Subject: small camera quadcopter for next season

We supply toys to a large retail chain, which reopens our prices every year. It now wants a nano quadcopter with a forward-looking camera, sold as a cheap gift. Low cost comes first, and we expect to be pressed on price again next year. Plan for 100,000 a year.

The craft packs in a tray well 70 mm square and 28 mm deep, with its propellers fitted and standing at any angle. It should weigh no more than 18 g, because it will fly into people and furniture. It must hover for 5 minutes on a charge and still climb on a half-spent battery. It carries nothing but its camera, which sends a live 640 x 480 picture to a phone.

It will be flown indoors, at 10 to 35 °C, with our existing 2.4 GHz handset at up to 20 m. The pilot must be able to tell front from back in the air. Expect falls of 1 m onto a wooden floor. The owner must be able to change a broken propeller without tools.

It has to take our existing USB charging lead. That lead holds the 0.3 A charger and ends in a two-pin plug of 1.25 mm pitch. A charge should take no more than half an hour. We also need an on/off switch that a finger can reach. The chain has asked for a metallic purple top.

Our factory moulds small plastic parts and makes up circuit boards. Our mould tools must open in a straight line, as we have no room for moving side cores. Assembly is by hand at a bench, with soldering irons and screwdrivers, and nothing may have to wait for glue to cure.

---

**What 70 mm and 18 g leave for flying**

1. **Loads.** My mass estimate is motors 5.6 g, cell 4.2 g, shells with the guard 4.7 g, boards with parts and camera 2.5 g, propellers 0.4 g, and screws, foam and wire 0.5 g. That makes 17.9 g, and I check lift at that until parts are weighed. A 1 m fall stopped in 1 mm is about 1,000 g. It loads a 1.4 g motor with 14 N, the cell with 41 N, and the video board and camera together with 9 N.

2. **Rotor size.** With 1 mm between discs, the tray allows (70 − 1)/2 = 34.5 mm propellers, but then nothing is left for placing the craft in it. I choose 31 mm propellers on a 32 mm square. They sweep 63 mm and leave 3.5 mm on each side for a guard and for placing the craft. Gears would suit a larger, slower propeller, but the tray rules that out, so each motor drives its propeller directly.

3. **Motor against propeller.** With an estimated thrust coefficient of 0.125, one rotor at 45,000 rpm gives 0.125 × 1.2 × 750² × 0.031⁴ = 0.078 N, or 8 g. Four rotors, less a tenth lost on the body and 2% on the guard's spokes, lift 28.2 g, which is 1.58 times 17.9 g. That speed is about the limit of a full cell. At 3.7 V I estimate 1.30 times the weight. Hover needs about 0.17 mN m at 36,000 rpm, against the 6 x 12 mm coreless motor's 0.2 mN m rating. Full throttle needs 0.26 mN m, which is above the rating but below the 0.4 mN m peak, so it is for bursts only. Two sintered bushes guide each shaft.

4. **Two hands of propeller.** Diagonal pairs turn in opposite directions, so their torques cancel and a speed difference gives yaw. Pips under the anticlockwise blades match pips on the belly corners at their arms.

**Five minutes of battery in a narrow waist**

5. **Cell.** Without a guard, a craft of 16.4 g on a 120 mAh cell would draw about 1.25 A. Used to 85%, that cell would give 0.102/1.25 h = 4.9 minutes. Hover current rises as lift to the power 1.5, so at 17.9 g, with 2% lost on the spokes, it is 1.25 × (17.9 × 1.02/16.4)^1.5 = 1.47 A. A 145 mAh cell used to 85% gives 0.123/1.47 h = 5.0 minutes. A 150 mAh cell would add 0.15 g and pass 18 g. A 5 mm flat cell of the same volume would need about 24 mm square, but the waist is 21.8 mm outside its walls. The 10.3 mm cell therefore lies in a deep belly, 1.5 mm off the floor. A 2 mm foam pad, squeezed to 1.6 mm, holds it under the board.

**One board that is also the frame**

6. **X-shaped flight board.** A small central board would leave eight motor leads to run past the screws, plus eight wires for four lights. An X-shaped FR4 board, 0.8 mm thick, carries all of these as tracks. The shells clamp it along its edge. Red lights in front and blue behind shine through the white lower shell.

7. **Motors located by the shells.** Each motor passes through a 6.4 mm ring in the board with 0.2 mm to spare all round. It stands on a ledge in the lower shell under a cap in the upper one, with 0.2 mm of end play. Three crush ribs, each biting 0.1 mm, stop it turning. The board therefore does not have to align the motors. The pods are open above for the shaft and below for the leads.

**Shells from tools that open straight**

8. **Seam through the lens.** The lower shell's rim lies on the camera's axis, 14.3 mm above the floor. Each shell forms half the lens surround, so no side core is needed. The charge socket's window runs out to the rim for the same reason, with sides leaning 3° where the mould shuts on itself.

9. **Loops, then screws.** Screws alone would mean holding the shells together while turning the craft over. Four loops on the lower shell catch 0.2 mm over lugs on the upper one. They stand outside the rim, so their windows form from below. They rest on 45° ramps and a pull opens them, so four 1.2 x 6 screws do the holding, with 4 mm of their length in the upper bosses.

10. **Video board on pins.** The 16 mm square board plugs in 3 mm above the flight board. I do not trust six pins' friction against a load approaching 9 N, so four pins under the dome stop it after 0.3 mm. Its estimated 0.65 W at 25 mW/K means 26 K above the air. Three rear slots admit that air.

11. **Switch, wires and aerials.** The slide switch is rated 50 mA and full throttle draws about 2.5 A, so it works a transistor that cuts the supply. Motor leads turn up inside a hood beside each cup. The control aerial is about 27 mm of bent wire at the left and rear. A quarter wave in free air is 300/(4 × 2.44) = 31 mm, so its tuning must be tested. The video aerial sits at the front right.

12. **Propellers that pull off.** The hub bore is 0.75 ± 0.03 mm on a 0.8 mm shaft and grips only over its last 0.8 mm. I estimate a pull of 7 to 19 N. Even 7 N at 0.4 mm radius resists 2.8 mN m, well above the motor's peak.

13. **Guard on the upper shell.** Bare blades would hit people and furniture. A band 0.8 mm thick and 2 mm tall therefore runs round the propellers, level with the blades and about 1 mm outside their tips. It is moulded with the upper shell, which saves a piece and a joint. Two spokes from each pod carry it and pass 0.9 mm or more under the blades. Under each spoke a web fills out the pod's leaning wall, so the mould still opens straight. The guard weighs about 0.6 g. Its spokes cover 3% of each disc, for which I allow 2% of the thrust.

**Making**

- Shells: injection moulded ABS, which suits 100,000 a year. The general wall is 0.9 mm, falling to about 0.8 mm round the motor caps. The upper shell is sprayed metallic purple.
- Propellers: injection moulded PA6, with a parting surface that twists with the blades.
- Boards: etched, routed and reflowed FR4.
- Cell pad: die-cut adhesive foam.
- Bought: motors, cell, camera with flex, chips, connectors, switch and screws.

**Assembly and service**

1. Clip the pin sockets' tails to 0.5 mm under the flight board, then solder and test both boards.
2. Pass the motors through their rings and solder their leads.
3. Thread and solder the cell's leads, then stick the cell to its pad.
4. Plug the camera into the video board.
5. Lower the flight board into the white shell. Turn each motor's leads to its hood and push the motor onto its ledge.
6. Plug in the video board and lower the camera into its cradle.
7. Press on the upper shell, then drive the screws from below.
8. Press on the propellers, pips to pips, and test hover, video and charging.

For service, propellers pull off. Four screws and a pull then open the body.

**Check against the brief**

- Tray: met. The craft is 66.6 mm square and 26.8 mm high, which leaves 1.7 mm on each side and 1.2 mm above.
- Mass, 18 g: to be weighed; the estimate of 17.9 g leaves only 0.1 g.
- Hover, 5 minutes: not shown, and to be tested. At the estimated current it is 0.145 × 0.85/1.47 h = 5.0 minutes, so there is no margin, and a cell at 10 °C gives less.
- Climb on a half-spent battery: to be tested; the estimate for 3.7 V is 1.45 × 16.4 × 0.98/17.9 = 1.30 times the weight.
- Picture: the sensor is 640 x 480; the live link is to be tested, and so is the view, as the guard crosses 25° above the lens's axis.
- 20 m control range, and running at 10 to 35 °C: to be tested. I still need the existing handset's radio protocol, to confirm that the nRF24L01P can follow it.
- Front told from back: to be tested in daylight, since the red and blue lights shine through the lower shell. Their places and colours are not in the model yet.
- 1 m falls: to be tested.
- Propeller change without tools: to be tested at the tight end of the bore's band.
- Charging plug: pitch and pin count met; fit and polarity to be tested with the existing lead. Charge time: to be tested; at 0.3 A the 123 mAh that a flight takes need 25 minutes before any taper, and a full 145 mAh 29 minutes. The taper may thus add only 1 minute to a full charge, so the charger's cut-off current must be known first.
- Switch within reach: not shown. The knob stands 0.8 mm out of the right side, between pods 23 mm apart and 20.8 mm inside the guard, so fingers must try it on the first mouldings.
- Purple top: met, by the metallic paint.
- Straight-opening tools and no curing glue: met.
- Low cost: not costed. Parts, tools, painting and bench time must be priced at 100,000 a year before release.

**Weak spots to settle**

- Thrust is the main risk. At half the estimated coefficient, four rotors at 45,000 rpm would lift 14.1 g and the craft would stay on the floor. The first propellers go on a thrust stand.
- The guard covers the blades from the side only, so a finger can still reach them from above or below. A hard hit may also push the band onto the tips. Both must be tried on the first mouldings, and the spokes' 2% measured on the thrust stand. The chain must also tell us which toy safety rules it applies to open rotors.
- Mass and hover time both stand at their limits, so any gram added to the craft costs flying time that it does not have. The shells and guard must be lightened before release to give both a margin.
- The 0.8 mm cap walls must be proved in the first mouldings.
- The video processor's 2.7 V lower limit must be confirmed before boards are ordered.

design.py (build123d, millimetres) builds the pieces and their assembly, and ends with product, the parts list, where each made piece names the folder of its shop programs. Its other words: bodies: what moves as one, the first standing still; joins: how the copies of a body hold; joints: a tree, each at 0 in the pose drawn; holds_by: the pair that keeps a setting, or hand, or load; stops: copies that meet at the end of a range; cables: drawn only; order: each copy with the way it comes from, and how far; show: about six seconds of the product at work; yearly: how many are made in a year; spec: the ratings, loads, sizes and flows of such a product; drives: what moves each axis; tools: tool points with their payload; balances: it walks, flies, swims or balances; tolerances: datums, sizes and fits that matter, by piece.

FILE: design.py
"""Nano camera quadcopter: two moulded shells clamp an X-shaped flight board and trap four coreless motors in its rings."""
import functools
import math

from build123d import *


# ---- Layout. The camera looks along -y, so the aircraft's right side is -x.
ARM = 16  # half the rotor square
REACH = ARM * math.sqrt(2)  # centre to rotor
WAIST, SIDE_R = 10.9, 16.5  # half width at the middle of a side; radius of the hollow sides
POD_R, NECK_R = 4.5, 0.8  # pods at the seam, and their blend into the arms
SEAM_LOW, BOARD_T = 14.3, 0.8  # the flight board's edge shows between the shells
SEAM_HIGH = SEAM_LOW + BOARD_T
WALL = 0.9
DRAFT, SHUT_DRAFT = 1, 3  # walls; sides of the charge socket's window, where the mould shuts on itself
PLAY, GAP = 0.05, 0.1  # on each side of a motor in its seats, and of the camera in its cradle
STACK = 0.2  # play where the sizes of two pieces add up
# name: direction of its arm, hand (1 is anticlockwise from above), angle of its blades
ROTORS = {"front left": (-45, -1, -10), "front right": (-135, 1, -51), "rear right": (135, -1, -11), "rear left": (45, 1, 47)}

# ---- Upper shell
BAND_DRAFT = 2
DOME = [(0, 23.4), (4, 23.17), (8, 22.45), (12, 21.4), (16, 20.55), (20, 19.9), (24, 19.4)]  # radius, height; runs out as the arms' ridges
FLANK_RUN = 3.5  # a flank's rise is taken over this run
FLANK = [(0, 18.9, 3.3), (12, 18.8, 3.05), (24, 18.55, 2.8), (36, 18.15, 2.95), (48, 17.75, 3.15), (60, 17.45, 3.25)]  # angle along the side, height of its foot, rise
CREASE_R, BAND_R = 0.9, 0.5
STEP_Z, STEP_R = 19.6, 4.05  # shoulder under the motor cap
CAP_Z, CAP_T, CAP_HOLE, CAP_EDGE = 21.8, 0.9, 3.8, 0.4
CAP_R = 3.85
CATCH, LUG_H, LUG_W = 0.2, 0.5, 1.8  # lug under each loop; 2.3 N spring the loop over it, at 0.8% strain in the bar and 2% in the blends of its roots
LIGHT_AT, LIGHT_HOLE = (0, 4.8), 1.0  # the video link's red light shines through the dome
VENT_W, VENT_H, VENT_PITCH = 1.4, 2.2, 2.8  # three slots in the rear band let air in under the Wi-Fi board; it leaves at the switch
GUARD_IN, GUARD_T, GUARD_Z, GUARD_H = 32.5, 0.8, 23.8, 2  # band round the propellers: half width inside, wall, underside, height
SPOKE_Z, SPOKE_H, SPOKE_W = 19.8, 1.4, 1.3  # its spokes leave the pods here and rise to it under the blades

# ---- Lower shell
KEEL_Z, KEEL_DRAFT, KEEL_R = 12, 12, 0.8  # underside of the arms, lean of their sides, edge between the two
BELLY_W, BELLY_Z, BELLY_CORNER, BELLY_EDGE = 20.2, 1.5, 1.2, 0.4
BOWL_R = 4.15  # pod at the arms' underside
CUP_Z, CUP_BORE = 7.3, 2.7
RIB_R, RIB_H, RIB_LEAD, RIB_CRUSH = 0.3, 2.4, 0.9, 0.1  # three crush ribs in each cup keep the motor from turning and rattling
CUP_R = 4.0
FOOT_ROOT, FOOT_TIP, FOOT_R = 3.6, 2.9, 0.6  # widths of a prong, radius at its corners
HOOD_L, HOOD_W, HOOD_R = 5.9, 4.2, 1.0  # cover over the motor leads, from the motor's axis inward
CHANNEL_L, CHANNEL_W = 5.0, 2.4  # way of the motor leads
LOOP_IN, LOOP_ANGLE, LOOP_WINDOW, LOOP_BLEND = 4.75, 100, 74, 0.5
LOOP_OUT = LOOP_IN + 1
LOOP_ROOT, LOOP_KNEE, LOOP_LEAD, LOOP_CORNER = 11.9, 12.6, 0.45, 0.8
NOTCH_Z, NOTCH_ANGLE = 13.1, 116  # the pod's rim drops behind the loop, which frees its legs
BAR_LOW = SEAM_HIGH + LUG_H + CATCH  # the bar rests on the lug's 45 degree ramp, so a pull opens it
BAR_TOP = BAR_LOW + 1.2
GATE_D = 1.2  # dimple under the belly where the sprue is cut off
PIP_D, PIP_H, PIP_AT = 1.2, 0.2, 11  # a pip marks each anticlockwise blade, and the belly's corner at its arm

# ---- Screws: thread-forming 1.2 x 6, from below at the arm roots
SCREW_AT = 15.2  # from the centre, along the arm
SCREW_D, SCREW_L, HEAD_D, HEAD_H = 1.2, 6, 2.3, 1.0
SCREW_Z = KEEL_Z + HEAD_H + 0.1  # where the head bears
CLEAR_D, RECESS_D, BRIDGE_L = 1.4, 2.6, 3.6
BOSS_D, PILOT_D = 2.8, 0.95
PILOT_L = SCREW_Z + SCREW_L + 0.5 - SEAM_HIGH

# ---- Camera
LENS_D, LENS_Y, PUPIL_D = 4.7, -13.1, 1.6
BARREL_TIP, BARREL_ROOT, BARREL_EDGE = 3.35, 3.45, 0.4  # radii of the surround
BROW_W, BROW_Y, BROW_Z, CHIN_Z = 7.2, -11.3, 18.3, 10.7  # the block that the surround stands on
TONGUE_W, TONGUE_Y = 10, -9.8  # here the upper shell comes down past the board
HOLDER_W, HOLDER_L = 5.2, 2.2
HOLDER_Y = BROW_Y + WALL + PLAY
CHEEK_Y, CHEEK_LEAD, CHEEK_CRUSH = WALL - BELLY_W / 2, 0.3, 0.05  # two cheeks in the lower shell steady the holder by a crush rib each
FLEX_W, FLEX_T, FLEX_R = 4.0, 0.1, 1.2  # the flex's supple neck
TAIL_W, TAIL_T, TAIL_L = 5.4, 0.2, 3.5  # its stiffened tail mates with a Hirose FH26, 17 ways at 0.3

# ---- Motor: coreless 6 x 12 with a 0.8 shaft
MOTOR_D, MOTOR_L, SHAFT_D, SHAFT_OUT = 6, 12, 0.8, 5
SEAT_Z = CAP_Z - CAP_T  # underside of the cap
MOTOR_Z = SEAT_Z - STACK  # the motor's front face
LEDGE_Z = MOTOR_Z - MOTOR_L
CAN_T, TUBE_D, BUSH_D, BUSH_L, TUBE_L, NOSE_D, NOSE_H = 0.3, 2.0, 1.5, 1.2, 8.8, 2.4, 0.3
MAGNET_D, MAGNET_L = 4.0, 7
COIL_D, COIL_T, COIL_TOP, COIL_L, COMMUTATOR_D = 5.1, 0.4, 1.0, 8.8, 1.4
END_T, THRUST_T = 1.0, 0.6

# ---- Propeller
PROP_D, PROP_Z, HUB_H = 31, 21.6, 5.2
STEM_D, HUB_D, HUB_LOW, HUB_HIGH, HUB_FLAT = 2.6, 3.2, 2.5, 3.8, 1.2
PINHOLE_D = 0.6
BORE_D, GUIDE_D, GRIP_L = SHAFT_D - 0.05, SHAFT_D + 0.03, 0.8  # only the bore's end grips, so fingers pull it off
BORE_BAND = 0.03  # plus or minus, off a ground core pin
BORE_L = MOTOR_Z + SHAFT_OUT - PROP_Z - 0.05  # the hub stops on the chamfer of the shaft's tip
BLADE_Z, CAMBER, BLADE_NOSE, BLADE_TAIL = 3.15, 0.05, 0.14, 0.105  # height of the chords, rise of the mean line over its chord, radii of the edges
BLADE_CHORD, BLADE_SWEEP, BLADE_PITCH = (1.5, 5.2, 6.8), (0.15, 0, -0.3), (26, 18.5, 14)  # on the axis, halfway and at the tip; an ellipse rounds the chord off
BLADE_T = (0.65, 0.6, 0.53)  # as thin as nylon fills
BLADE_STATIONS = range(3, 88, 7)  # angles round that ellipse

# ---- Electrics
RING_D = MOTOR_D + 2 * STACK  # the motors pass freely through the board; only the shells locate them
LEAD_AT, LEAD_GAP = 4.2, 1.6  # motor pads: inward from the motor's axis, and apart
CHIPS = {"Controller": ((-2.3, 3.0), 5, 0.55), "Gyro": ((-2.3, -3.9), 4, 0.9), "Radio": ((4.3, 0), 4, 0.9)}  # place, size and height of the QFN
SWITCH_X, SWITCH_L, SWITCH_W, SWITCH_H = -10.2, 6.7, 2.6, 1.4  # its front face, and its case
KNOB_L, KNOB_W, KNOB_H, SWITCH_TRAVEL = 1.5, 1.3, 1.1, 1.5
SOCKET_X, SOCKET_W, SOCKET_L, SOCKET_H, SOCKET_PITCH = -11.3, 4.25, 4.2, 3.4, 1.25  # mates with a PicoBlade 1.25 plug
EAR_SPAN, EAR_L, EAR_H, EAR_BACK, EAR_PADS = 7.65, 2.8, 2.3, 0.4, 8.45  # its two mounting ears, and the span of their solder pads
CELL_L, CELL_W, CELL_H, TAB_L, TAB_H = 17.5, 16, 10.3, 3, 4
CELL_Y, CELL_Z = 0.4, BELLY_Z + WALL  # clear of the camera
PAD_L, PAD_W, PAD_T, PAD_X, FOAM_CORNER = 7, 15, 2, 3, 1  # reaches under both pin sockets
CELL_PAD_X, CELL_PAD_Y = -6.9, 5.5  # plus behind the socket, minus as far in front of it
PLUG_PITCH, PLUG_PIN, PLUG_PIN_L, HEADER_W, HEADER_H, PLUG_W, PLUG_H = 1.27, 0.4, 1.7, 2.1, 1.0, 1.8, 2.0  # low 1.27 pin headers and their sockets
PLUGS = {"Link": ((3.8, 6.3), 4), "Ground": ((5.2, -6.5), 2)}  # middle and pins of the two rows that carry the Wi-Fi board; they fit one way only
WIFI_W, WIFI_Y, WIFI_CORNER = 16, 0.5, 1.5
WIFI_Z = SEAM_HIGH + PLUG_H + HEADER_H
WIFI_TOP = WIFI_Z + BOARD_T
KEEPERS = [(-7.0, 7.8), (7.0, 7.8), (7.1, -6.7), (-4.6, -6.8)]  # four pins of the dome, over bare board, keep the Wi-Fi board plugged in a crash
KEEPER_D, KEEPER_Z = 1.0, WIFI_TOP + 0.3
FPC_Y, FPC_W, FPC_L, FPC_H, FPC_DEPTH = -5.4, 6.6, 3.2, 1.0, 2.0  # the flex socket's mouth, and its case
AERIAL_PADS = [(9.1, -3.7), (-4.2, 9.2)]  # the control aerial's feed, and the dead pad that holds its end

BASE = (Align.CENTER, Align.CENTER, Align.MIN)
HANG = (Align.CENTER, Align.CENTER, Align.MAX)


def lean(height, angle=DRAFT):
    return height * math.tan(math.radians(angle))


def on_arms(distance, z=0):
    """A place on each arm, with its x pointing outward."""
    return [Rot(0, 0, way) * Pos(distance, 0, z) for way, _, _ in ROTORS.values()]


def on_sides():
    """The centre of each hollow side, with its x pointing at the body."""
    return [Rot(0, 0, way) * Pos(-WAIST - SIDE_R, 0, 0) for way in (0, 90, 180, 270)]


def plug_pins(name):
    """Where the pins of a row stand."""
    (x, y), pins = PLUGS[name]
    return [(x + (k - (pins - 1) / 2) * PLUG_PITCH, y) for k in range(pins)]


def turned(profile, rounds=(), arc=360):
    """A profile of (radius, z) revolved about z, evenly to both sides of +x; rounds: (corner, radius)."""
    with BuildPart() as body:
        with BuildSketch(Plane.XZ.rotated((0, 0, -arc / 2 if arc < 360 else 180))) as sketch:
            with BuildLine():
                Polyline(*profile, close=True)
            make_face()
            for corner, radius in rounds:
                fillet(sketch.vertices().sort_by_distance((*profile[corner], 0))[0], radius)
        revolve(axis=Axis.Z, revolution_arc=arc)
    return body.part


def drafted(length, width, z0, z1, corner=0, at=(0, 0), taper=DRAFT):
    """A block of these sizes at z0 that narrows toward z1."""
    with BuildPart() as block:
        with BuildSketch(Plane.XY.offset(z0)):
            with Locations(at):
                Rectangle(length, width)
        extrude(amount=z1 - z0, taper=taper)
        if corner:
            fillet([e for e in block.edges() if e.bounding_box().size.Z > 0.1], corner)
    return block.part


def crush_rib(foot):
    """An upright rib with a pointed top."""
    return turned([(0, foot), (RIB_R, foot), (RIB_R, foot + RIB_H - RIB_LEAD), (0.05, foot + RIB_H), (0, foot + RIB_H)])


def necks(edges, low, high):
    """The edges between these heights where an arm runs into its pod."""
    def at_pod(edge):
        x, y, z = (abs(v) for v in edge.position_at(0.5))
        return low < z < high and CAP_R < math.hypot(x - ARM, y - ARM) < POD_R + 0.1 and x + y < 2 * ARM - 2
    return edges.filter_by(GeomType.BSPLINE).filter_by(at_pod)


# ---------------------------------------------------------------- upper shell
def flank(wall):
    """What lies above one sloping flank, about the centre of its side."""
    with BuildPart() as scoop:
        for angle, foot, rise in [(-a, f, r) for a, f, r in FLANK[:0:-1]] + FLANK:
            slope = rise / FLANK_RUN
            z = foot - wall * math.hypot(1, slope)
            with BuildSketch(Plane.XZ.rotated((0, 0, angle))):
                Polygon((SIDE_R - 1, z - slope), (SIDE_R + 7, z + 7 * slope), (SIDE_R + 7, 28), (SIDE_R - 1, 28), align=None)
        loft()
    return scoop.part


def canopy(wall):
    """Dome, flanks and bands of the upper shell; with a wall, the room under them."""
    floor = SEAM_LOW - wall
    crown = [(r, z - wall * (1 + 0.4 * min(r / 12, 1) ** 2)) for r, z in DOME]
    foot, top = (SIDE_R + wall + lean(z - SEAM_HIGH, BAND_DRAFT) for z in (floor - 1, SEAM_HIGH + 10))
    side = turned([(0, floor - 1), (foot, floor - 1), (top, SEAM_HIGH + 10), (0, SEAM_HIGH + 10)])
    with BuildPart() as body:
        with BuildSketch(Plane.XZ.rotated((0, 0, 45))):
            with BuildLine():
                Spline(*crown, tangents=((1, 0), (1, -0.12)))
                Polyline(crown[-1], (crown[-1][0], floor), (0, floor), crown[0])
            make_face()
        revolve(axis=Axis.Z)
        Cylinder(REACH - 1, 30, align=BASE, mode=Mode.INTERSECT)
        with Locations(*on_sides()):
            add(side, mode=Mode.SUBTRACT)
            add(flank(wall), mode=Mode.SUBTRACT)
        across = lambda: body.edges().filter_by(lambda e: e.length > 2 * WAIST).sort_by(Axis.Z)  # from pod to pod
        if not wall:
            fillet(across()[-4:], CREASE_R)
        fillet(across()[4:8], BAND_R)
    return body.part


def surround(up):
    """Half of the barrel round the lens, and the block that it stands on."""
    with BuildPart() as nose:
        with BuildSketch(Plane.XY.offset(SEAM_LOW)) as sketch:
            Polygon((0, LENS_Y), (BARREL_TIP, LENS_Y), (BARREL_ROOT, BROW_Y + 0.3), (0, BROW_Y + 0.3), align=None)
            fillet(sketch.vertices().sort_by_distance((BARREL_TIP, LENS_Y, 0))[0], BARREL_EDGE)
        revolve(axis=Axis((0, 0, SEAM_LOW), (0, -up, 0)), revolution_arc=180)
        block = drafted(BROW_W, 4, SEAM_LOW, BROW_Z if up > 0 else CHIN_Z, at=(0, BROW_Y + 2))
        add(block.fillet(0.3, [e for e in block.edges() if abs(e.center().Z - SEAM_LOW) > 0.1]))
    return nose.part


def cradle(up):
    """Room for the camera's lens and holder in one shell."""
    with BuildPart() as room:
        with Locations((0, LENS_Y + 2, SEAM_LOW)):
            Cylinder(LENS_D / 2 + GAP, 4, rotation=(90, 0, 0))
        deep = HOLDER_W / 2 + GAP
        add(drafted(HOLDER_W + 2 * GAP + 0.1, 4, SEAM_LOW - up, SEAM_LOW + up * deep, at=(0, HOLDER_Y - GAP + 2), taper=0.6))
    return room.part


@functools.cache
def upper_parting():
    """All that lies below the upper shell's rim."""
    with BuildPart() as below:
        with Locations((0, 0, SEAM_HIGH)):
            Box(70, 70, 15, align=HANG)
        with Locations((0, TONGUE_Y - 3, SEAM_LOW)):
            Box(TONGUE_W, 6, 2, align=BASE, mode=Mode.SUBTRACT)
    return below.part


@functools.cache
def upper_skin():
    tip, back = LOOP_IN + lean(BAR_LOW - SEAM_LOW) + CATCH, STEP_R
    lug = turned([(back, SEAM_HIGH), (tip, SEAM_HIGH), (tip, SEAM_HIGH + LUG_H), (back, SEAM_HIGH + LUG_H + tip - back)], arc=math.degrees(LUG_W / tip))
    with BuildPart() as pod:
        with BuildSketch(Plane.XZ) as sketch:
            with BuildLine():
                ThreePointArc((POD_R, SEAM_HIGH), ((POD_R + STEP_R) / 2 + 0.08, (SEAM_HIGH + STEP_Z) / 2), (STEP_R, STEP_Z))
                Polyline((STEP_R, STEP_Z), (CAP_R + lean(CAP_Z - STEP_Z), STEP_Z), (CAP_R, CAP_Z), (0, CAP_Z), (0, SEAM_HIGH), (POD_R, SEAM_HIGH))
            make_face()
            fillet(sketch.vertices().sort_by_distance((CAP_R, CAP_Z, 0))[0], CAP_EDGE)
        revolve(axis=Axis.Z)
        add(lug)
    with BuildPart() as skin:
        add(canopy(0))
        add(surround(1))
        add(upper_parting(), mode=Mode.SUBTRACT)
        with Locations(*on_arms(REACH)):
            add(pod.part)
        fillet(necks(skin.edges(), SEAM_HIGH + 0.2, STEP_Z - 0.1), NECK_R)
    return skin.part


@functools.cache
def upper_room():
    """The hollow of the upper shell, with its bosses, seats and openings."""
    seat = MOTOR_D / 2 + PLAY
    pod = turned([(0, SEAM_LOW), (POD_R - WALL + 0.1, SEAM_LOW), (seat + lean(2), SEAT_Z - 2), (seat, SEAT_Z), (CAP_HOLE / 2, SEAT_Z), (CAP_HOLE / 2 - lean(CAP_T), CAP_Z), (0, CAP_Z)])
    boss = turned([(0, SEAM_HIGH), (BOSS_D / 2, SEAM_HIGH), (BOSS_D / 2 + lean(7), SEAM_HIGH + 7), (0, SEAM_HIGH + 7)])
    pilot = turned([(0, SEAM_LOW), (SCREW_D / 2, SEAM_LOW), (SCREW_D / 2, SEAM_HIGH), (PILOT_D / 2, SEAM_HIGH + 0.2), (PILOT_D / 2, SEAM_HIGH + PILOT_L), (0, SEAM_HIGH + PILOT_L)])
    with BuildPart() as room:
        add(canopy(WALL))
        with Locations(*on_arms(SCREW_AT)):
            add(boss, mode=Mode.SUBTRACT)
            add(pilot)
        with Locations((0, 0, KEEPER_Z)), Locations(*KEEPERS):
            Cone(KEEPER_D / 2, KEEPER_D / 2 + lean(4), 4, align=BASE, mode=Mode.SUBTRACT)
        with Locations(*on_arms(REACH)):
            add(pod)
        add(cradle(1))
        add(drafted(5, SWITCH_L + 2 * STACK + 0.1, SEAM_LOW, SEAM_HIGH + SWITCH_H + STACK, at=(SWITCH_X, 0)))
        with Locations((0, WAIST - WALL / 2)), GridLocations(VENT_PITCH, 0, 3, 1):
            add(drafted(VENT_W, 3, SEAM_LOW, SEAM_HIGH + VENT_H))
        with Locations((*LIGHT_AT, CAP_Z - 1)):
            Cone(LIGHT_HOLE / 2 + lean(3), LIGHT_HOLE / 2, 3, align=BASE)
    return room.part


def guard():
    """The band round the propellers, on two spokes from each pod; a web under each spoke lets the mould open straight."""
    rim, out, top = GUARD_IN - ARM, GUARD_IN + GUARD_T, GUARD_Z + GUARD_H
    heel = POD_R + 0.07
    root = heel + lean(SPOKE_Z - SEAM_HIGH)
    end = rim + GUARD_T - 0.05
    with BuildPart() as spoke:
        with BuildSketch(Plane.XZ):
            Polygon((0, SEAM_HIGH), (heel, SEAM_HIGH), (root, SPOKE_Z), (end, GUARD_Z - 1.2), (end, GUARD_Z + 1), (rim, GUARD_Z + 1), (rim, GUARD_Z), (root, SPOKE_Z + SPOKE_H), (0, SPOKE_Z + SPOKE_H), align=None)
        extrude(amount=1, both=True)
        add(drafted(40, SPOKE_W, SEAM_HIGH - 1, top), mode=Mode.INTERSECT)
    with BuildPart() as band:
        add(drafted(2 * out, 2 * out, GUARD_Z, top, out - ARM))
        add(drafted(2 * GUARD_IN, 2 * GUARD_IN, top + 1, GUARD_Z - 1, rim), mode=Mode.SUBTRACT)
        with Locations(*[place * Rot(0, 0, turn) for place in on_arms(REACH) for turn in (-45, 45)]):
            add(spoke.part)
    return band.part


def make_upper_shell():
    with BuildPart() as shell:
        add(upper_skin())
        add(guard())
        add(upper_room(), mode=Mode.SUBTRACT)
    return shell.part


# ---------------------------------------------------------------- lower shell
def keel(wall):
    """The X under the flight board; with a wall, the room in it."""
    floor, top = KEEL_Z + wall, SEAM_LOW + wall
    foot, rim = (SIDE_R + wall + lean(SEAM_LOW - z, KEEL_DRAFT) for z in (floor, top + 1))
    side = turned([(0, floor - 1), (foot + 1.2, floor - 1), (foot + 1.2, floor), (foot, floor), (rim, top + 1), (0, top + 1)], [(3, 0.3 if wall else KEEL_R)])
    with BuildPart() as body:
        with Locations((0, 0, floor)):
            Cylinder(REACH - 1, top - floor, align=BASE)
        with Locations(*on_sides()):
            add(side, mode=Mode.SUBTRACT)
    return body.part


def loop():
    """The latch that rises from a pod's tip; its bar springs over the upper shell's lug."""
    inner, lead = LOOP_IN + lean(BAR_TOP - LOOP_LEAD - SEAM_LOW), CATCH + GAP
    profile = [(CUP_R, LOOP_ROOT), (LOOP_OUT - 0.25, LOOP_KNEE), (LOOP_OUT, BAR_LOW), (LOOP_OUT - 0.03, BAR_TOP), (inner + lead, BAR_TOP), (inner, BAR_TOP - LOOP_LEAD), (LOOP_IN - lean(SEAM_LOW - NOTCH_Z), NOTCH_Z), (CUP_R, NOTCH_Z)]
    outline, window = (turned([(3, KEEL_Z - 1), (7, KEEL_Z - 1), (7, top), (3, top)], arc=arc) for top, arc in ((BAR_TOP + GAP, LOOP_ANGLE), (BAR_LOW, LOOP_WINDOW)))
    shoulders = lambda sector: sector.edges().filter_by(GeomType.LINE).group_by(Axis.Z)[-1]
    with BuildPart() as latch:
        add(turned(profile, [(1, 0.5), (3, 0.3), (6, LOOP_BLEND)], LOOP_ANGLE + 10))
        add(outline.fillet(LOOP_CORNER, shoulders(outline)), mode=Mode.INTERSECT)
        add(window.fillet(LOOP_CORNER / 2, shoulders(window)), mode=Mode.SUBTRACT)
    return latch.part


def notch():
    """The gap in a pod's rim behind its loop."""
    return turned([(1, NOTCH_Z), (LOOP_IN - lean(SEAM_LOW - NOTCH_Z), NOTCH_Z), (LOOP_IN, SEAM_LOW), (1, SEAM_LOW)], arc=NOTCH_ANGLE)


def lower_pod():
    """A motor cup with its two prongs, the hood of its leads and its loop; x points outward."""
    toe = CUP_R - lean(KEEL_Z)
    with BuildPart() as pod:
        with BuildSketch(Plane.XZ):
            with BuildLine():
                ThreePointArc((POD_R, SEAM_LOW), ((POD_R + BOWL_R) / 2 + 0.07, (SEAM_LOW + KEEL_Z - 0.2) / 2), (BOWL_R, KEEL_Z - 0.2))
                Polyline((BOWL_R, KEEL_Z - 0.2), (CUP_R, KEEL_Z - 0.4), (toe, 0), (0, 0), (0, SEAM_LOW), (POD_R, SEAM_LOW))
            make_face()
        revolve(axis=Axis.Z)
        with BuildSketch(Plane.XZ) as prong:
            Polygon((-FOOT_TIP / 2, 0), (FOOT_TIP / 2, 0), (FOOT_ROOT / 2, CUP_Z), (6, CUP_Z), (6, SEAM_HIGH), (-6, SEAM_HIGH), (-6, CUP_Z), (-FOOT_ROOT / 2, CUP_Z), align=None)
            fillet([v for v in prong.vertices() if abs(v.X) < 5], FOOT_R)
        extrude(amount=6, both=True, mode=Mode.INTERSECT)
        hood = drafted(HOOD_L, HOOD_W, KEEL_Z + WALL, LEDGE_Z, HOOD_R, (-HOOD_L / 2, 0))
        add(hood.fillet(0.4, hood.edges().group_by(Axis.Z)[0]))
        add(turned([(0, -1), (CUP_BORE + lean(LEDGE_Z + 1) - 0.1, -1), (CUP_BORE - 0.1, LEDGE_Z), (0, LEDGE_Z)]), mode=Mode.SUBTRACT)
        add(drafted(CHANNEL_L, CHANNEL_W + 2 * lean(2), LEDGE_Z - 2, LEDGE_Z, at=(-CHANNEL_L / 2, 0)), mode=Mode.SUBTRACT)
        add(notch(), mode=Mode.SUBTRACT)
        add(loop())
        roots = [e for e in pod.edges() if e.bounding_box().size.Z > 0.6 and e.center().X > 1 and LOOP_ROOT < e.center().Z < NOTCH_Z and math.hypot(e.center().X, e.center().Y) < POD_R]
        fillet(roots, LOOP_BLEND)
    return pod.part


@functools.cache
def lower_skin():
    belly = drafted(BELLY_W, BELLY_W, KEEL_Z + WALL, BELLY_Z, BELLY_CORNER)
    recess = turned([(0, KEEL_Z - 1), (RECESS_D / 2 + lean(SCREW_Z - KEEL_Z + 1), KEEL_Z - 1), (RECESS_D / 2, SCREW_Z), (CLEAR_D / 2, SCREW_Z), (CLEAR_D / 2, SEAM_LOW), (0, SEAM_LOW)])
    with BuildPart() as skin:
        add(keel(0))
        add(belly.fillet(BELLY_EDGE, belly.edges().group_by(Axis.Z)[0]))
        add(surround(-1))
        with Locations(*on_arms(REACH)):
            add(lower_pod())
        with Locations(*on_arms(SCREW_AT)):
            add(recess, mode=Mode.SUBTRACT)
        with Locations(*[place for place, (_, hand, _) in zip(on_arms(PIP_AT, BELLY_Z), ROTORS.values()) if hand > 0]):
            Cone(PIP_D / 2 - PIP_H, PIP_D / 2, PIP_H, align=HANG)
    return skin.part


@functools.cache
def lower_room():
    """The hollow of the lower shell, with its screw bridges, seats and openings."""
    seat, top, hold = MOTOR_D / 2 + PLAY, SEAM_LOW + WALL, BELLY_W - 2 * WALL + 2 * lean(1)
    pod = turned([(0, LEDGE_Z), (seat, LEDGE_Z), (seat + lean(KEEL_Z - LEDGE_Z), KEEL_Z), (POD_R - WALL, SEAM_LOW), (POD_R - WALL, top), (0, top)])
    bay = drafted(hold, hold, KEEL_Z + WALL + 1, CELL_Z, 0.5)
    channel = drafted(CHANNEL_L, CHANNEL_W + 2 * lean(top - LEDGE_Z), top, LEDGE_Z, 0.3, (-CHANNEL_L / 2, 0))
    with BuildPart() as room:
        add(keel(WALL))
        with Locations(*on_arms(SCREW_AT)):
            add(drafted(BRIDGE_L, 9, KEEL_Z, SEAM_LOW), mode=Mode.SUBTRACT)
        add(drafted(BROW_W, 2, KEEL_Z, SEAM_LOW, at=(0, CHEEK_Y - 1 - GAP)), mode=Mode.SUBTRACT)
        add(bay.fillet(0.4, bay.edges().group_by(Axis.Z)[0]))
        with Locations(*on_arms(REACH)):
            add(pod)
            add(channel)
            with PolarLocations(MOTOR_D / 2 - RIB_CRUSH + RIB_R, 3):
                add(crush_rib(LEDGE_Z), mode=Mode.SUBTRACT)
        add(cradle(-1))
        add(drafted(HOLDER_W + 2 * (GAP + CHEEK_LEAD), 2 * HOLDER_L, SEAM_LOW, SEAM_LOW - 2 * CHEEK_LEAD, at=(0, HOLDER_Y - GAP - CHEEK_LEAD + HOLDER_L), taper=30))
        with Locations((0, (HOLDER_Y + CHEEK_Y) / 2)), GridLocations(HOLDER_W + 2 * (RIB_R - CHEEK_CRUSH), 0, 2, 1):
            add(crush_rib(SEAM_LOW - HOLDER_W / 2 - 2 * GAP), mode=Mode.SUBTRACT)
        for width, height in ((EAR_PADS, EAR_H), (SOCKET_W, SOCKET_H)):
            sill = SEAM_LOW - height - STACK
            add(drafted(5, width + 2 * (STACK + lean(top - sill, SHUT_DRAFT)), top, sill, at=(-WAIST + 0.5, 0), taper=SHUT_DRAFT))
    return room.part


def make_lower_shell():
    with BuildPart() as shell:
        add(lower_skin())
        add(lower_room(), mode=Mode.SUBTRACT)
        with Locations((0, 0, BELLY_Z)):
            Cone(GATE_D / 2, 0, lean(GATE_D / 2, 31), align=BASE, mode=Mode.SUBTRACT)
    return shell.part


# ---------------------------------------------------------------- propellers
def blade_sections():
    """From root to tip: a plane in the middle of the chord, with x toward the leading edge and y toward the upper face; the chord; the thickness."""
    for station in BLADE_STATIONS:
        s = math.sin(math.radians(station))
        chord, sweep, pitch, thickness = (root * (1 - s) * (1 - 2 * s) + 4 * half * s * (1 - s) + tip * s * (2 * s - 1) for root, half, tip in (BLADE_CHORD, BLADE_SWEEP, BLADE_PITCH, BLADE_T))
        chord *= math.cos(math.radians(station))
        edge = BLADE_NOSE + BLADE_TAIL
        yield Plane((s * PROP_D / 2, sweep, BLADE_Z + lean(sweep, pitch)), (0, 1, lean(1, pitch)), (1, 0, 0)), chord, edge + (thickness - edge) * math.tanh(chord ** 2 / 2)


def propeller():
    """Two cambered, round-edged blades on a domed hub, to turn anticlockwise."""
    with BuildPart() as blade:
        for plane, chord, thickness in blade_sections():
            nose, tail, rise = chord / 2 - BLADE_NOSE, BLADE_TAIL - chord / 2, CAMBER * chord
            with BuildSketch(plane):
                with BuildLine():
                    ThreePointArc((tail, BLADE_TAIL), (0, rise + thickness / 2), (nose, BLADE_NOSE))
                    ThreePointArc((nose, BLADE_NOSE), (chord / 2, 0), (nose, -BLADE_NOSE))
                    ThreePointArc((nose, -BLADE_NOSE), (0, rise - thickness / 2), (tail, -BLADE_TAIL))
                    ThreePointArc((tail, -BLADE_TAIL), (-chord / 2, 0), (tail, BLADE_TAIL))
                make_face()
        loft()
    with BuildPart() as prop:
        with BuildSketch(Plane.YZ):
            with BuildLine():
                TangentArc((HUB_D / 2, HUB_HIGH), (HUB_FLAT / 2, HUB_H), tangent=(0, 1))
                Polyline((HUB_FLAT / 2, HUB_H), (PINHOLE_D / 2, HUB_H), (PINHOLE_D / 2, BORE_L), (BORE_D / 2, BORE_L), (BORE_D / 2, BORE_L - GRIP_L), (GUIDE_D / 2, BORE_L - GRIP_L - 0.2),
                         (GUIDE_D / 2, 0.3), (GUIDE_D / 2 + 0.15, 0), (STEM_D / 2 - lean(HUB_LOW), 0), (STEM_D / 2, HUB_LOW - 1), (HUB_D / 2, HUB_LOW), (HUB_D / 2, HUB_HIGH))
            make_face()
        revolve(axis=Axis.Z)
        with PolarLocations(0, 2):
            add(blade.part)
    return prop.part


def make_propeller_ccw():
    plane, chord, thickness = list(blade_sections())[2]
    deep = thickness / 2 + PIP_H
    with BuildPart() as pip:
        with Locations(Plane(plane.from_local_coords((0, CAMBER * chord)), z_dir=-plane.y_dir)):
            Cone(PIP_D / 2, PIP_D / 2 - lean(deep, 30), deep, align=BASE)
    with BuildPart() as prop:
        add(propeller())
        with PolarLocations(0, 2):
            add(pip.part)
    return prop.part


def make_propeller_cw():
    with BuildPart() as prop:
        add(propeller())
        mirror(about=Plane.XZ, mode=Mode.REPLACE)
    return prop.part


# ---------------------------------------------------------------- boards and foam
def make_flight_board():
    """Circuit and frame in one: its edge follows the shells' seam."""
    with BuildPart() as board:
        with BuildSketch() as plan:
            Circle(REACH)
            with Locations(*on_sides()):
                Circle(SIDE_R, mode=Mode.SUBTRACT)
            with Locations(*on_arms(REACH)):
                Circle(POD_R)
            with Locations((0, TONGUE_Y + STACK)):
                Rectangle(TONGUE_W + 2 * STACK, 4, align=(Align.CENTER, Align.MAX), mode=Mode.SUBTRACT)
            with Locations((0, HOLDER_Y + HOLDER_L + GAP)):
                Rectangle(HOLDER_W + 1.2, 4, align=(Align.CENTER, Align.MAX), mode=Mode.SUBTRACT)
            fillet([v for v in plan.vertices() if abs(v.X) > TONGUE_W], NECK_R)
            fillet([v for v in plan.vertices() if abs(v.X) < TONGUE_W and TONGUE_Y < v.Y < 0], 0.5)  # the router's radius
            with Locations(*on_arms(REACH)):
                Circle(RING_D / 2, mode=Mode.SUBTRACT)
            with Locations(*on_arms(SCREW_AT)):
                Circle(CLEAR_D / 2, mode=Mode.SUBTRACT)
        extrude(amount=BOARD_T)
    return board.part


def make_wifi_board():
    with BuildPart() as board:
        with BuildSketch(), Locations((0, WIFI_Y)):
            RectangleRounded(WIFI_W, WIFI_W, WIFI_CORNER)
        extrude(amount=BOARD_T)
    return board.part


def make_cell_pad():  # adhesive foam: it carries the cell under the flight board, keeps the pouch off the pin sockets' solder tails, and gives as it swells
    with BuildPart() as pad:
        with BuildSketch():
            RectangleRounded(PAD_L, PAD_W, FOAM_CORNER)
        extrude(amount=PAD_T)
    return pad.part


# ---------------------------------------------------------------- bought parts
def make_motor_can():
    """Steel can with its bearing tube; z = 0 is the front face."""
    r = MOTOR_D / 2
    return turned([(BUSH_D / 2, NOSE_H), (NOSE_D / 2, NOSE_H), (NOSE_D / 2, 0), (r, 0), (r, -MOTOR_L), (r - CAN_T, -MOTOR_L), (r - CAN_T, -CAN_T), (TUBE_D / 2, -CAN_T), (TUBE_D / 2, -TUBE_L), (BUSH_D / 2, -TUBE_L)], [(3, 0.3)])


def sleeve(outer, bore, length):
    with BuildPart() as ring:
        with BuildSketch():
            Circle(outer / 2)
            Circle(bore / 2, mode=Mode.SUBTRACT)
        extrude(amount=length)
    return ring.part


def make_motor_magnet():
    return sleeve(MAGNET_D, TUBE_D, MAGNET_L)


def make_motor_bush():
    return sleeve(BUSH_D, SHAFT_D + 0.03, BUSH_L)


def make_motor_end_cap():
    """Plastic cap with the thrust face and the posts of two brushes."""
    with BuildPart() as cap:
        Cylinder(MOTOR_D / 2 - CAN_T, END_T, align=BASE)
        with Locations((0, 0, THRUST_T)):
            Cylinder(1.1, END_T, align=BASE, mode=Mode.SUBTRACT)
        with Locations((0, 0, END_T)), PolarLocations(1.9, 2):
            Box(0.7, 1.6, 0.8, align=BASE)
        with Locations((0, 0, END_T + 0.2)), PolarLocations(COMMUTATOR_D / 2 + 0.05, 2, 90):
            Box(0.1, 3.6, 0.4, align=BASE)
    return cap.part


def make_motor_shaft():
    end, r = THRUST_T - MOTOR_L, SHAFT_D / 2
    return turned([(0, end), (r - 0.15, end), (r, end + 0.15), (r, SHAFT_OUT - 0.15), (r - 0.15, SHAFT_OUT), (0, SHAFT_OUT)])


def make_motor_winding():
    """Cup winding on its disc and commutator."""
    r, low, end = COIL_D / 2, -COIL_TOP - COIL_L, END_T - MOTOR_L
    return turned([(r, -COIL_TOP), (r, low), (COMMUTATOR_D / 2, low), (COMMUTATOR_D / 2, end), (SHAFT_D / 2, end), (SHAFT_D / 2, low + 0.6), (r - COIL_T, low + 0.6), (r - COIL_T, -COIL_TOP)])


def make_camera():
    """Lens and sensor holder; the origin is the middle of the lens' face, and it looks along -y."""
    with BuildPart() as camera:
        with BuildSketch(Plane.XZ):
            Circle(LENS_D / 2)
            with PolarLocations(LENS_D / 2 + 0.1, 6, 30):  # notches for the focusing key
                Circle(0.35, mode=Mode.SUBTRACT)
        extrude(amount=-0.4)
        with BuildSketch(Plane.XZ.offset(-0.4)):
            Circle(LENS_D / 2)
        extrude(amount=LENS_Y - HOLDER_Y + 0.4)
        with Locations((0, HOLDER_Y - LENS_Y, 0)):
            Box(HOLDER_W, HOLDER_L, HOLDER_W, align=(Align.CENTER, Align.MIN, Align.CENTER))
        with Locations(Plane.XZ):
            Cone(PUPIL_D / 4, PUPIL_D / 2, 0.5, align=HANG, mode=Mode.SUBTRACT)
    return camera.part


def make_camera_flex():
    """From the holder's top edge up and back into its socket; the origin is where it leaves the holder."""
    rise = WIFI_TOP + FPC_H / 2 - SEAM_LOW - HOLDER_W / 2
    run = FPC_Y + FPC_DEPTH - (HOLDER_Y + HOLDER_L - FLEX_T)
    with BuildPart() as flex:
        with BuildSketch(Plane.YZ) as sketch:
            t = FLEX_T / 2
            Polygon((-t, 0), (t, 0), (t, rise - t), (run, rise - t), (run, rise + t), (-t, rise + t), align=None)
            fillet(sketch.vertices().sort_by_distance((t, rise - t, 0))[0], FLEX_R - t)
            fillet(sketch.vertices().sort_by_distance((-t, rise + t, 0))[0], FLEX_R + t)
        extrude(amount=FLEX_W / 2, both=True)
        with Locations((0, run, rise)):
            Box(TAIL_W, TAIL_L, TAIL_T, align=(Align.CENTER, Align.MAX, Align.CENTER))
    return flex.part


def make_flex_socket():
    with BuildPart() as socket:
        Box(FPC_W, FPC_L, FPC_H, align=(Align.CENTER, Align.MIN, Align.MIN))
        with Locations((0, 0, FPC_H / 2)):
            Box(TAIL_W + 0.04, 2 * FPC_DEPTH, TAIL_T, mode=Mode.SUBTRACT)
    return socket.part


def make_chip(size, height):  # a QFN without its lands
    with BuildPart() as chip:
        Box(size, size, height, align=BASE)
    return chip.part


def make_header(pins):  # hangs under the Wi-Fi board; without its solder tails
    with BuildPart() as header:
        Box(pins * PLUG_PITCH, HEADER_W, HEADER_H, align=HANG)
        with GridLocations(PLUG_PITCH, 0, pins, 1):
            Cylinder(PLUG_PIN / 2, HEADER_H + PLUG_PIN_L, align=HANG)
        chamfer(header.edges().group_by(Axis.Z)[0], 0.1)
    return header.part


def make_header_socket(pins):
    with BuildPart() as socket:
        Box(pins * PLUG_PITCH + 0.4, PLUG_W, PLUG_H, align=BASE)
        with Locations((0, 0, PLUG_H)), GridLocations(PLUG_PITCH, 0, pins, 1):
            CounterSinkHole(PLUG_PIN / 2 - 0.01, PLUG_PIN / 2 + 0.3, PLUG_PIN_L + 0.1, 90)
    return socket.part


def make_switch_case():
    """The origin lies on the board, under the middle of the front face; the knob points along -x."""
    with BuildPart() as case:
        Box(SWITCH_W, SWITCH_L, SWITCH_H, align=(Align.MIN, Align.CENTER, Align.MIN))
        with Locations((0, 0, SWITCH_H / 2)):
            Box(0.8, KNOB_W + SWITCH_TRAVEL, KNOB_H + 0.06, mode=Mode.SUBTRACT)
        with Locations((0.4, 0, SWITCH_H / 2)):
            Box(1.4, 3 + SWITCH_TRAVEL, KNOB_H + 0.06, align=(Align.MIN, Align.CENTER, Align.CENTER), mode=Mode.SUBTRACT)
    return case.part


def make_switch_knob():
    with BuildPart() as knob:
        Box(KNOB_L + 0.5, KNOB_W, KNOB_H, align=(Align.MIN, Align.CENTER, Align.CENTER))
        chamfer(knob.edges().filter_by(Axis.Z).group_by(Axis.X)[0], 0.15)
        with Locations((KNOB_L + 0.43, 0, 0)):
            Box(1.34, 3, KNOB_H, align=(Align.MIN, Align.CENTER, Align.CENTER))
    return knob.part


def make_charge_socket():
    """Hangs under the board; the origin lies over the middle of its mouth, which looks along -x."""
    front = (Align.MIN, Align.CENTER, Align.MAX)
    with BuildPart() as socket:
        Box(SOCKET_L, SOCKET_W, SOCKET_H, align=front)
        with Locations((EAR_BACK, 0, 0)):
            Box(EAR_L, EAR_SPAN, EAR_H, align=front)
        with Locations((0, 0, -0.5)):
            Box(3.2, SOCKET_W - 0.9, SOCKET_H - 1, align=front, mode=Mode.SUBTRACT)
        with Locations(*[(0.8, side * SOCKET_PITCH / 2, -1.3) for side in (-1, 1)]):
            Box(2.6, 0.3, 0.6, align=front)
    return socket.part


def make_cell():
    """Pouch cell; the lower end at -x holds its tabs and protection strip."""
    with BuildPart() as cell:
        with BuildSketch():
            RectangleRounded(CELL_L, CELL_W, 1.2)
        extrude(amount=CELL_H)
        fillet(cell.edges().filter_by(Plane.XY), 0.8)
        with Locations((TAB_L - CELL_L / 2, 0, TAB_H)):
            Box(TAB_L, CELL_W, CELL_H, align=(Align.MAX, Align.CENTER, Align.MIN), mode=Mode.SUBTRACT)
    return cell.part


def make_screw():
    """Pan head with a cross recess; it bears on z = 0 and points to -z."""
    with BuildPart() as screw:
        add(turned([(0, -SCREW_L), (0.1, -SCREW_L), (SCREW_D / 2, 0.96 - SCREW_L), (SCREW_D / 2, 0), (HEAD_D / 2, 0), (HEAD_D / 2, HEAD_H), (0, HEAD_H)], [(5, 0.42)]))
        with Locations((0, 0, HEAD_H)), PolarLocations(0, 2, angular_range=180):
            Box(1.2, 0.3, 0.5, align=HANG, mode=Mode.SUBTRACT)
    return screw.part

if __name__ == "__main__":
    can, magnet, bush, end_cap = make_motor_can(), make_motor_magnet(), make_motor_bush(), make_motor_end_cap()
    shaft, winding, screw = make_motor_shaft(), make_motor_winding(), make_screw()
    cw, ccw = make_propeller_cw(), make_propeller_ccw()
    motors = on_arms(REACH, MOTOR_Z)
    hubs = [(place * Rot(0, 0, blades - way), hand) for place, (way, hand, blades) in zip(on_arms(REACH, PROP_Z), ROTORS.values())]
    assembly = Compound(children=[
        Location() * make_lower_shell(),  # Lower shell-1
        Location() * make_upper_shell(),  # Upper shell-1
        Location((0, 0, SEAM_LOW)) * make_flight_board(),  # Flight board-1
        Location((0, 0, WIFI_Z)) * make_wifi_board(),  # Wifi board-1
        Location((PAD_X, 0, SEAM_LOW - PAD_T)) * make_cell_pad(),  # Cell pad-1
        *[place * cw for place, hand in hubs if hand < 0],  # Propeller CW
        *[place * ccw for place, hand in hubs if hand > 0],  # Propeller CCW
        *[place * can for place in motors],  # Motor can
        *[place * Pos(0, 0, -TUBE_L) * magnet for place in motors],  # Motor magnet
        *[place * Pos(0, 0, z) * bush for place in motors for z in (NOSE_H - BUSH_L, -TUBE_L)],  # Motor bush
        *[place * Pos(0, 0, -MOTOR_L) * end_cap for place in motors],  # Motor end cap
        *[place * shaft for place in motors],  # Motor shaft
        *[place * winding for place in motors],  # Motor winding
        Location((0, LENS_Y, SEAM_LOW)) * make_camera(),  # Camera-1
        Location((0, HOLDER_Y + HOLDER_L - FLEX_T, SEAM_LOW + HOLDER_W / 2)) * make_camera_flex(),  # Camera flex-1
        Location((0, FPC_Y, WIFI_TOP)) * make_flex_socket(),  # Flex socket-1
        Location((*CHIPS["Controller"][0], SEAM_HIGH)) * make_chip(*CHIPS["Controller"][1:]),  # Controller-1
        Location((*CHIPS["Gyro"][0], SEAM_HIGH)) * make_chip(*CHIPS["Gyro"][1:]),  # Gyro-1
        Location((*CHIPS["Radio"][0], SEAM_HIGH)) * make_chip(*CHIPS["Radio"][1:]),  # Radio-1
        Location((*PLUGS["Link"][0], SEAM_HIGH)) * make_header_socket(PLUGS["Link"][1]),  # Link socket-1
        Location((*PLUGS["Ground"][0], SEAM_HIGH)) * make_header_socket(PLUGS["Ground"][1]),  # Ground socket-1
        Location((*PLUGS["Link"][0], WIFI_Z)) * make_header(PLUGS["Link"][1]),  # Link header-1
        Location((*PLUGS["Ground"][0], WIFI_Z)) * make_header(PLUGS["Ground"][1]),  # Ground header-1
        Location((SWITCH_X, 0, SEAM_HIGH)) * make_switch_case(),  # Switch case-1
        Location((SWITCH_X - KNOB_L, SWITCH_TRAVEL / 2, SEAM_HIGH + SWITCH_H / 2)) * make_switch_knob(),  # Switch knob-1
        Location((SOCKET_X, 0, SEAM_LOW)) * make_charge_socket(),  # Charge socket-1
        Location((0, CELL_Y, CELL_Z)) * make_cell(),  # Cell-1
        *[place * Rot(180, 0, 0) * screw for place in on_arms(SCREW_AT, SCREW_Z)],  # Screw
    ])

MOTOR = "coreless DC motor 0612, 3.7 V 0.45 A, 2.2 ohm, 70000 rpm unloaded, 0.8 mm shaft"
CAMERA = "VGA camera module 640 x 480, 2.8 V, with 17-way flex"
SWITCH = "slide switch MSK-12C01, 12 V 50 mA"
# A rotor gives 8 g for 0.26 mN m at 45000 rpm (thrust coefficient 0.125, an estimate); the body takes a tenth of that thrust and the guard's spokes 2%.
# With 0.22 ohm in cell, protection and leads, full throttle lifts 1.58 times the weight on a full cell and 1.30 times at 3.7 V.
# Hover takes 36000 rpm, 0.17 mN m, 0.38 A and 2.7 V at each motor, and 1.47 A from the cell: 5 minutes on 85% of its charge.
ROTOR_RPM = 45000
PROPS = [f"Propeller {'CCW' if hand > 0 else 'CW'}-{k // 2 + 1}" for k, (_, hand, _) in enumerate(ROTORS.values())]
CHIP_COPIES = [f"{name}-1" for name in CHIPS]
HEADERS, SOCKETS = ([f"{name} {part}-1" for name in PLUGS] for part in ("header", "socket"))
UP, DOWN = [0, 0, 1], [0, 0, -1]


def motor_parts(k):
    return [f"Motor {part}-{k}" for part in ("can", "magnet", "end cap", "shaft", "winding")] + [f"Motor bush-{2 * k - 1}", f"Motor bush-{2 * k}"]


def wire(d, colour, *points):
    return {"d": d, "finish": f"{colour} plastic", "through": [["frame", list(at), list(way)] for at, way in points]}


def motor_lead(place, side, colour):
    """Down from the end cap, round under the cup and up the hood to the arm."""
    bend, inward = 1.5, tuple(place.x_axis.direction * -1)
    at = lambda back, z: tuple((place * Pos(-back, side * LEAD_GAP / 2, z)).position)
    return wire(0.4, colour, (at(LEAD_AT - 2 * bend, LEDGE_Z), DOWN), (at(LEAD_AT - bend, LEDGE_Z - bend), inward), (at(LEAD_AT, LEDGE_Z), UP), (at(LEAD_AT, SEAM_LOW), UP))


def cell_lead(x, side, colour):
    """From the far end of the cell's protection strip, under the charge socket and up through the board: long enough to be threaded before the cell is stuck down."""
    z, bend = CELL_Z + TAB_H + 0.5, 3.2
    along, y = (0, side, 0), side * CELL_PAD_Y
    return wire(1.0, colour, ((x, -side * bend, z), along), ((x, y - side * bend, z), along), ((CELL_PAD_X, y, z + bend), UP), ((CELL_PAD_X, y, SEAM_LOW), UP))


def aerial():
    """The control radio's quarter wave: solid wire, bent in a jig and soldered at both ends, inside the left and rear bands."""
    (x, y), (u, v) = AERIAL_PADS
    bend, corner, z = 1.5, 3.4, SEAM_HIGH + 2
    back, right = (0, 1, 0), (-1, 0, 0)
    return wire(0.4, "grey", ((x, y, SEAM_HIGH), UP), ((x, y, z - bend), UP), ((x, y + bend, z), back), ((x, v - corner, z), back), ((x - corner, v, z), right),
                ((u + bend, v, z), right), ((u, v, z - bend), DOWN), ((u, v, SEAM_HIGH), DOWN))


def spin(*turns):
    """Turns of the four rotors since the start."""
    return {f"{name} rotor": 360 * n for name, n in zip(ROTORS, turns)}


product = {
    "name": "Nano camera quadcopter",
    "yearly": 100000,
    "pieces": {
        "Lower shell": {"folder": "lower_shell", "material": "ABS", "finish": "#ecebe0 plastic"},
        "Upper shell": {"folder": "upper_shell", "material": "ABS", "finish": "#41189a metallic paint"},
        "Flight board": {"folder": "flight_board", "material": "FR4", "finish": "white plastic"},
        "Wifi board": {"folder": "wifi_board", "material": "FR4", "finish": "blue plastic"},
        "Cell pad": {"folder": "cell_pad", "material": "foam", "finish": "black foam"},
        "Propeller CW": {"folder": "propeller_cw", "material": "PA6", "finish": "#f1f0ea plastic"},
        "Propeller CCW": {"folder": "propeller_ccw", "material": "PA6", "finish": "#f1f0ea plastic"},
        "Motor can": {"bought": MOTOR, "finish": "nickel", "material": "steel", "grams": 0.58},
        "Motor magnet": {"bought": MOTOR, "finish": "dark grey steel", "material": "steel", "grams": 0.45},
        "Motor bush": {"bought": MOTOR, "finish": "bronze", "material": "sintered bronze", "grams": 0.01},
        "Motor end cap": {"bought": MOTOR, "finish": "white plastic", "material": "PA6", "grams": 0.04},
        "Motor shaft": {"bought": MOTOR, "finish": "steel", "material": "stainless steel 420", "grams": 0.06},
        "Motor winding": {"bought": MOTOR, "finish": "copper", "material": "copper", "grams": 0.25},
        "Camera": {"bought": CAMERA, "finish": "#26282e plastic", "material": "PC", "grams": 0.2},
        "Camera flex": {"bought": CAMERA, "finish": "#c8781e plastic", "material": "PET", "grams": 0.01},
        "Flex socket": {"bought": "FPC socket Hirose FH26-17S-0.3SHW", "finish": "#d8cfb0 plastic", "material": "PA6", "grams": 0.04},
        "Controller": {"bought": "microcontroller STM32F031K6U6, QFN 5 x 5", "finish": "black plastic", "grams": 0.06},
        "Gyro": {"bought": "six-axis inertial sensor MPU-6050, QFN 4 x 4", "finish": "black plastic", "grams": 0.04},
        "Radio": {"bought": "2.4 GHz transceiver nRF24L01P, QFN 4 x 4", "finish": "black plastic", "grams": 0.04},
        **{f"{name} header": {"bought": f"pin header 1 x {pins}, 1.27 pitch, 1 A, 1.0 high", "finish": "black plastic", "material": "PA6", "grams": 0.012 * pins} for name, (_, pins) in PLUGS.items()},
        **{f"{name} socket": {"bought": f"pin socket 1 x {pins}, 1.27 pitch, 1 A, 2.0 high", "finish": "black plastic", "material": "PA6", "grams": 0.012 * pins} for name, (_, pins) in PLUGS.items()},
        "Switch case": {"bought": SWITCH, "finish": "#d9c88e plastic", "material": "PA6", "grams": 0.06},
        "Switch knob": {"bought": SWITCH, "finish": "#e2d29a plastic", "material": "PA6", "grams": 0.01},
        "Charge socket": {"bought": "socket Molex PicoBlade 53261-0271, 2 pins at 1.25", "finish": "#e2d29a plastic", "material": "PA6", "grams": 0.08},
        "Cell": {"bought": "LiPo pouch cell 10.3 x 16 x 17, 3.7 V 145 mAh, 30C, 60C in bursts, 3C charge, with protection circuit and thermistor", "finish": "aluminium", "grams": 4.2},
        "Screw": {"bought": "TAPPING 1.2x6"},
    },
    "tolerances": {f"Propeller {hand}": {"features": [{"at": [0, 0, BORE_L - GRIP_L / 2], "d": BORE_D, "size": [-BORE_BAND, BORE_BAND]}]} for hand in ("CW", "CCW")},
    "bodies": {
        "frame": ["Lower shell-1"],
        **{f"{name} rotor": [f"Motor shaft-{k}", f"Motor winding-{k}", prop] for k, (name, prop) in enumerate(zip(ROTORS, PROPS), 1)},
        "knob": ["Switch knob-1"],
    },
    "joins": [
        ["Upper shell-1", "Lower shell-1", "snap"],
        *[[prop, f"Motor shaft-{k}", "press"] for k, prop in enumerate(PROPS, 1)],
        *[[f"Motor can-{k}", "Lower shell-1", "press"] for k in range(1, 5)],  # on the crush ribs
        *[[part, "Flight board-1", "solder"] for part in (*CHIP_COPIES, *SOCKETS, "Switch case-1", "Charge socket-1")],
        *[[part, "Wifi board-1", "solder"] for part in (*HEADERS, "Flex socket-1")],
        *[[header, socket, "press"] for header, socket in zip(HEADERS, SOCKETS)],
        ["Cell pad-1", "Cell-1", "glue"],
        ["Cell pad-1", "Flight board-1", "glue"],
    ],
    "joints": [
        *[{"name": f"{name} rotor", "type": "hinge", "on": "frame", "moves": f"{name} rotor", "at": list(place.position), "axis": [0, 0, hand]}
          for (name, (_, hand, _)), place in zip(ROTORS.items(), on_arms(REACH, MOTOR_Z))],
        {"name": "power", "type": "slide", "on": "frame", "moves": "knob", "at": [SWITCH_X, 0, SEAM_HIGH + SWITCH_H / 2], "axis": [0, -1, 0], "range": [0, SWITCH_TRAVEL], "holds_by": ["Switch knob-1", "Switch case-1"]},  # by the detent inside the switch
    ],
    "stops": [{"joint": "power", "at": end, "between": ["Switch knob-1", "Switch case-1"]} for end in (0, SWITCH_TRAVEL)],
    "drives": [{"joint": f"{name} rotor", "by": [f"Motor can-{k}", f"Motor shaft-{k}"], "rated": 0.0002, "peak": 0.0004, "speed": ROTOR_RPM * 6, "brake": False} for k, name in enumerate(ROTORS, 1)],
    "tools": [{"on": "Camera-1", "at": [0, LENS_Y, SEAM_LOW], "payload_kg": 0}],
    "balances": True,
    # Rails
    #   VBAT  3.7 V, 1.47 A in hover, 2.5 A at full throttle, 5.4 A with four rotors at rest (7 A from a cell without resistance): cell, by two AWG 26 leads to J1
    #         The charge socket J2 lies on it: the 0.3 A charger and its light are in the USB lead. The cell's own thermistor stops a charge above 45 C
    #   VSW   3.7 V, the same currents: VBAT through Q5, whose gate the slide switch works; switching off cuts motors, lights and both boards
    #         The Wi-Fi processor (150 mA, 300 mA in bursts) takes VSW as it is, down to 2.7 V; the controller eases the throttle to keep VSW over 2.9 V
    #   +2V5  2.5 V, 30 mA: U4 on the flight board, for controller, gyro and radio
    #   +2V8  2.8 V, 30 mA: U2 on the Wi-Fi board, for the camera
    # Loads and sensors
    #   motors M1 to M4, 0.38 A each in hover, 0.57 A at full throttle, 1.7 A stalled: VSW and the low-side transistors Q1 to Q4 (5.7 A), two soldered leads each
    #   shunts R21 to R24: the controller ramps each motor within 0.8 A, and stops all four when one stays blocked for 0.2 s; no brakes, no encoders
    #   lights D5 to D8, cell voltage, gyro (I2C) and radio (SPI): tracks to the controller
    #   Wi-Fi board: VSW, ground, serial commands and QUIET by the two pin headers; camera: its own flex
    #   aerials: the control radio's wire at the left and rear, the Wi-Fi's chip at the front right; QUIET holds the video back while a control packet is due
    "cables": [
        *[motor_lead(place, side, colour) for place, (_, hand, _) in zip(on_arms(REACH), ROTORS.values()) for side, colour in zip((1, -1), ("white", "black") if hand > 0 else ("red", "blue"))],  # plus, minus
        cell_lead(CELL_PAD_X, 1, "red"),
        cell_lead(CELL_PAD_X - 1.1, -1, "black"),
        aerial(),
    ],
    "order": [
        {"group": "flight unit", "steps": [
            {"put": ["Flight board-1"]},
            {"put": CHIP_COPIES + SOCKETS, "from": UP, "travel": 5},  # the sockets' tails stand over the cell: they are clipped to 0.5 under the board, then soldered
            {"put": ["Switch case-1", "Switch knob-1"], "from": UP, "travel": 5},
            {"put": ["Charge socket-1"], "from": DOWN, "travel": 6},
            *[{"put": motor_parts(k), "from": DOWN, "travel": 16} for k in range(1, 5)],  # each hangs by its soldered leads in its ring, over the funnel of its cup
            {"put": ["Cell pad-1"], "from": DOWN, "travel": 10},
            {"put": ["Cell-1"], "from": DOWN, "travel": 12},  # its leads are soldered from the top
        ]},
        {"group": "video unit", "steps": [
            {"put": ["Wifi board-1"]},
            {"put": ["Flex socket-1"], "from": UP, "travel": 5},
            {"put": HEADERS, "from": DOWN, "travel": 5},
            {"put": ["Camera-1", "Camera flex-1"], "from": [0, -1, 0], "travel": 8},
        ]},
        {"put": ["Lower shell-1"]},
        {"put": ["@flight unit"], "from": UP, "travel": 16},  # then each motor is turned with its leads to the hood, and pushed by its face onto its ledge
        {"put": ["@video unit"], "from": UP, "travel": 16},
        {"put": ["Upper shell-1"], "from": UP, "travel": 16},
        {"put": [f"Screw-{k}" for k in range(1, 5)], "from": DOWN, "travel": 18},
        {"put": PROPS, "from": UP, "travel": 8},
    ],
    "show": [
        {"move": {"power": SWITCH_TRAVEL}, "seconds": 0.5},
        {"light": True, "seconds": 0.4},
        {"move": spin(1, 1, 1, 1), "seconds": 1, "steady": True},  # idle
        {"move": spin(6, 6, 6, 6), "seconds": 1.5, "steady": True},  # climb
        {"move": spin(8, 8, 10, 10), "seconds": 1, "steady": True},  # forward: the rear pair runs faster
        {"move": spin(12, 10, 14, 12), "seconds": 1, "steady": True},  # yaw: the clockwise pair runs faster
        {"move": spin(13, 11, 15, 13), "seconds": 0.8},  # land
    ],
    "spec": {"grams": 17.9, "volts": 3.7, "watts": 5.4, "run_hours": 0.083, "size": [2 * (GUARD_IN + GUARD_T), 2 * (GUARD_IN + GUARD_T), PROP_Z + HUB_H]},
}
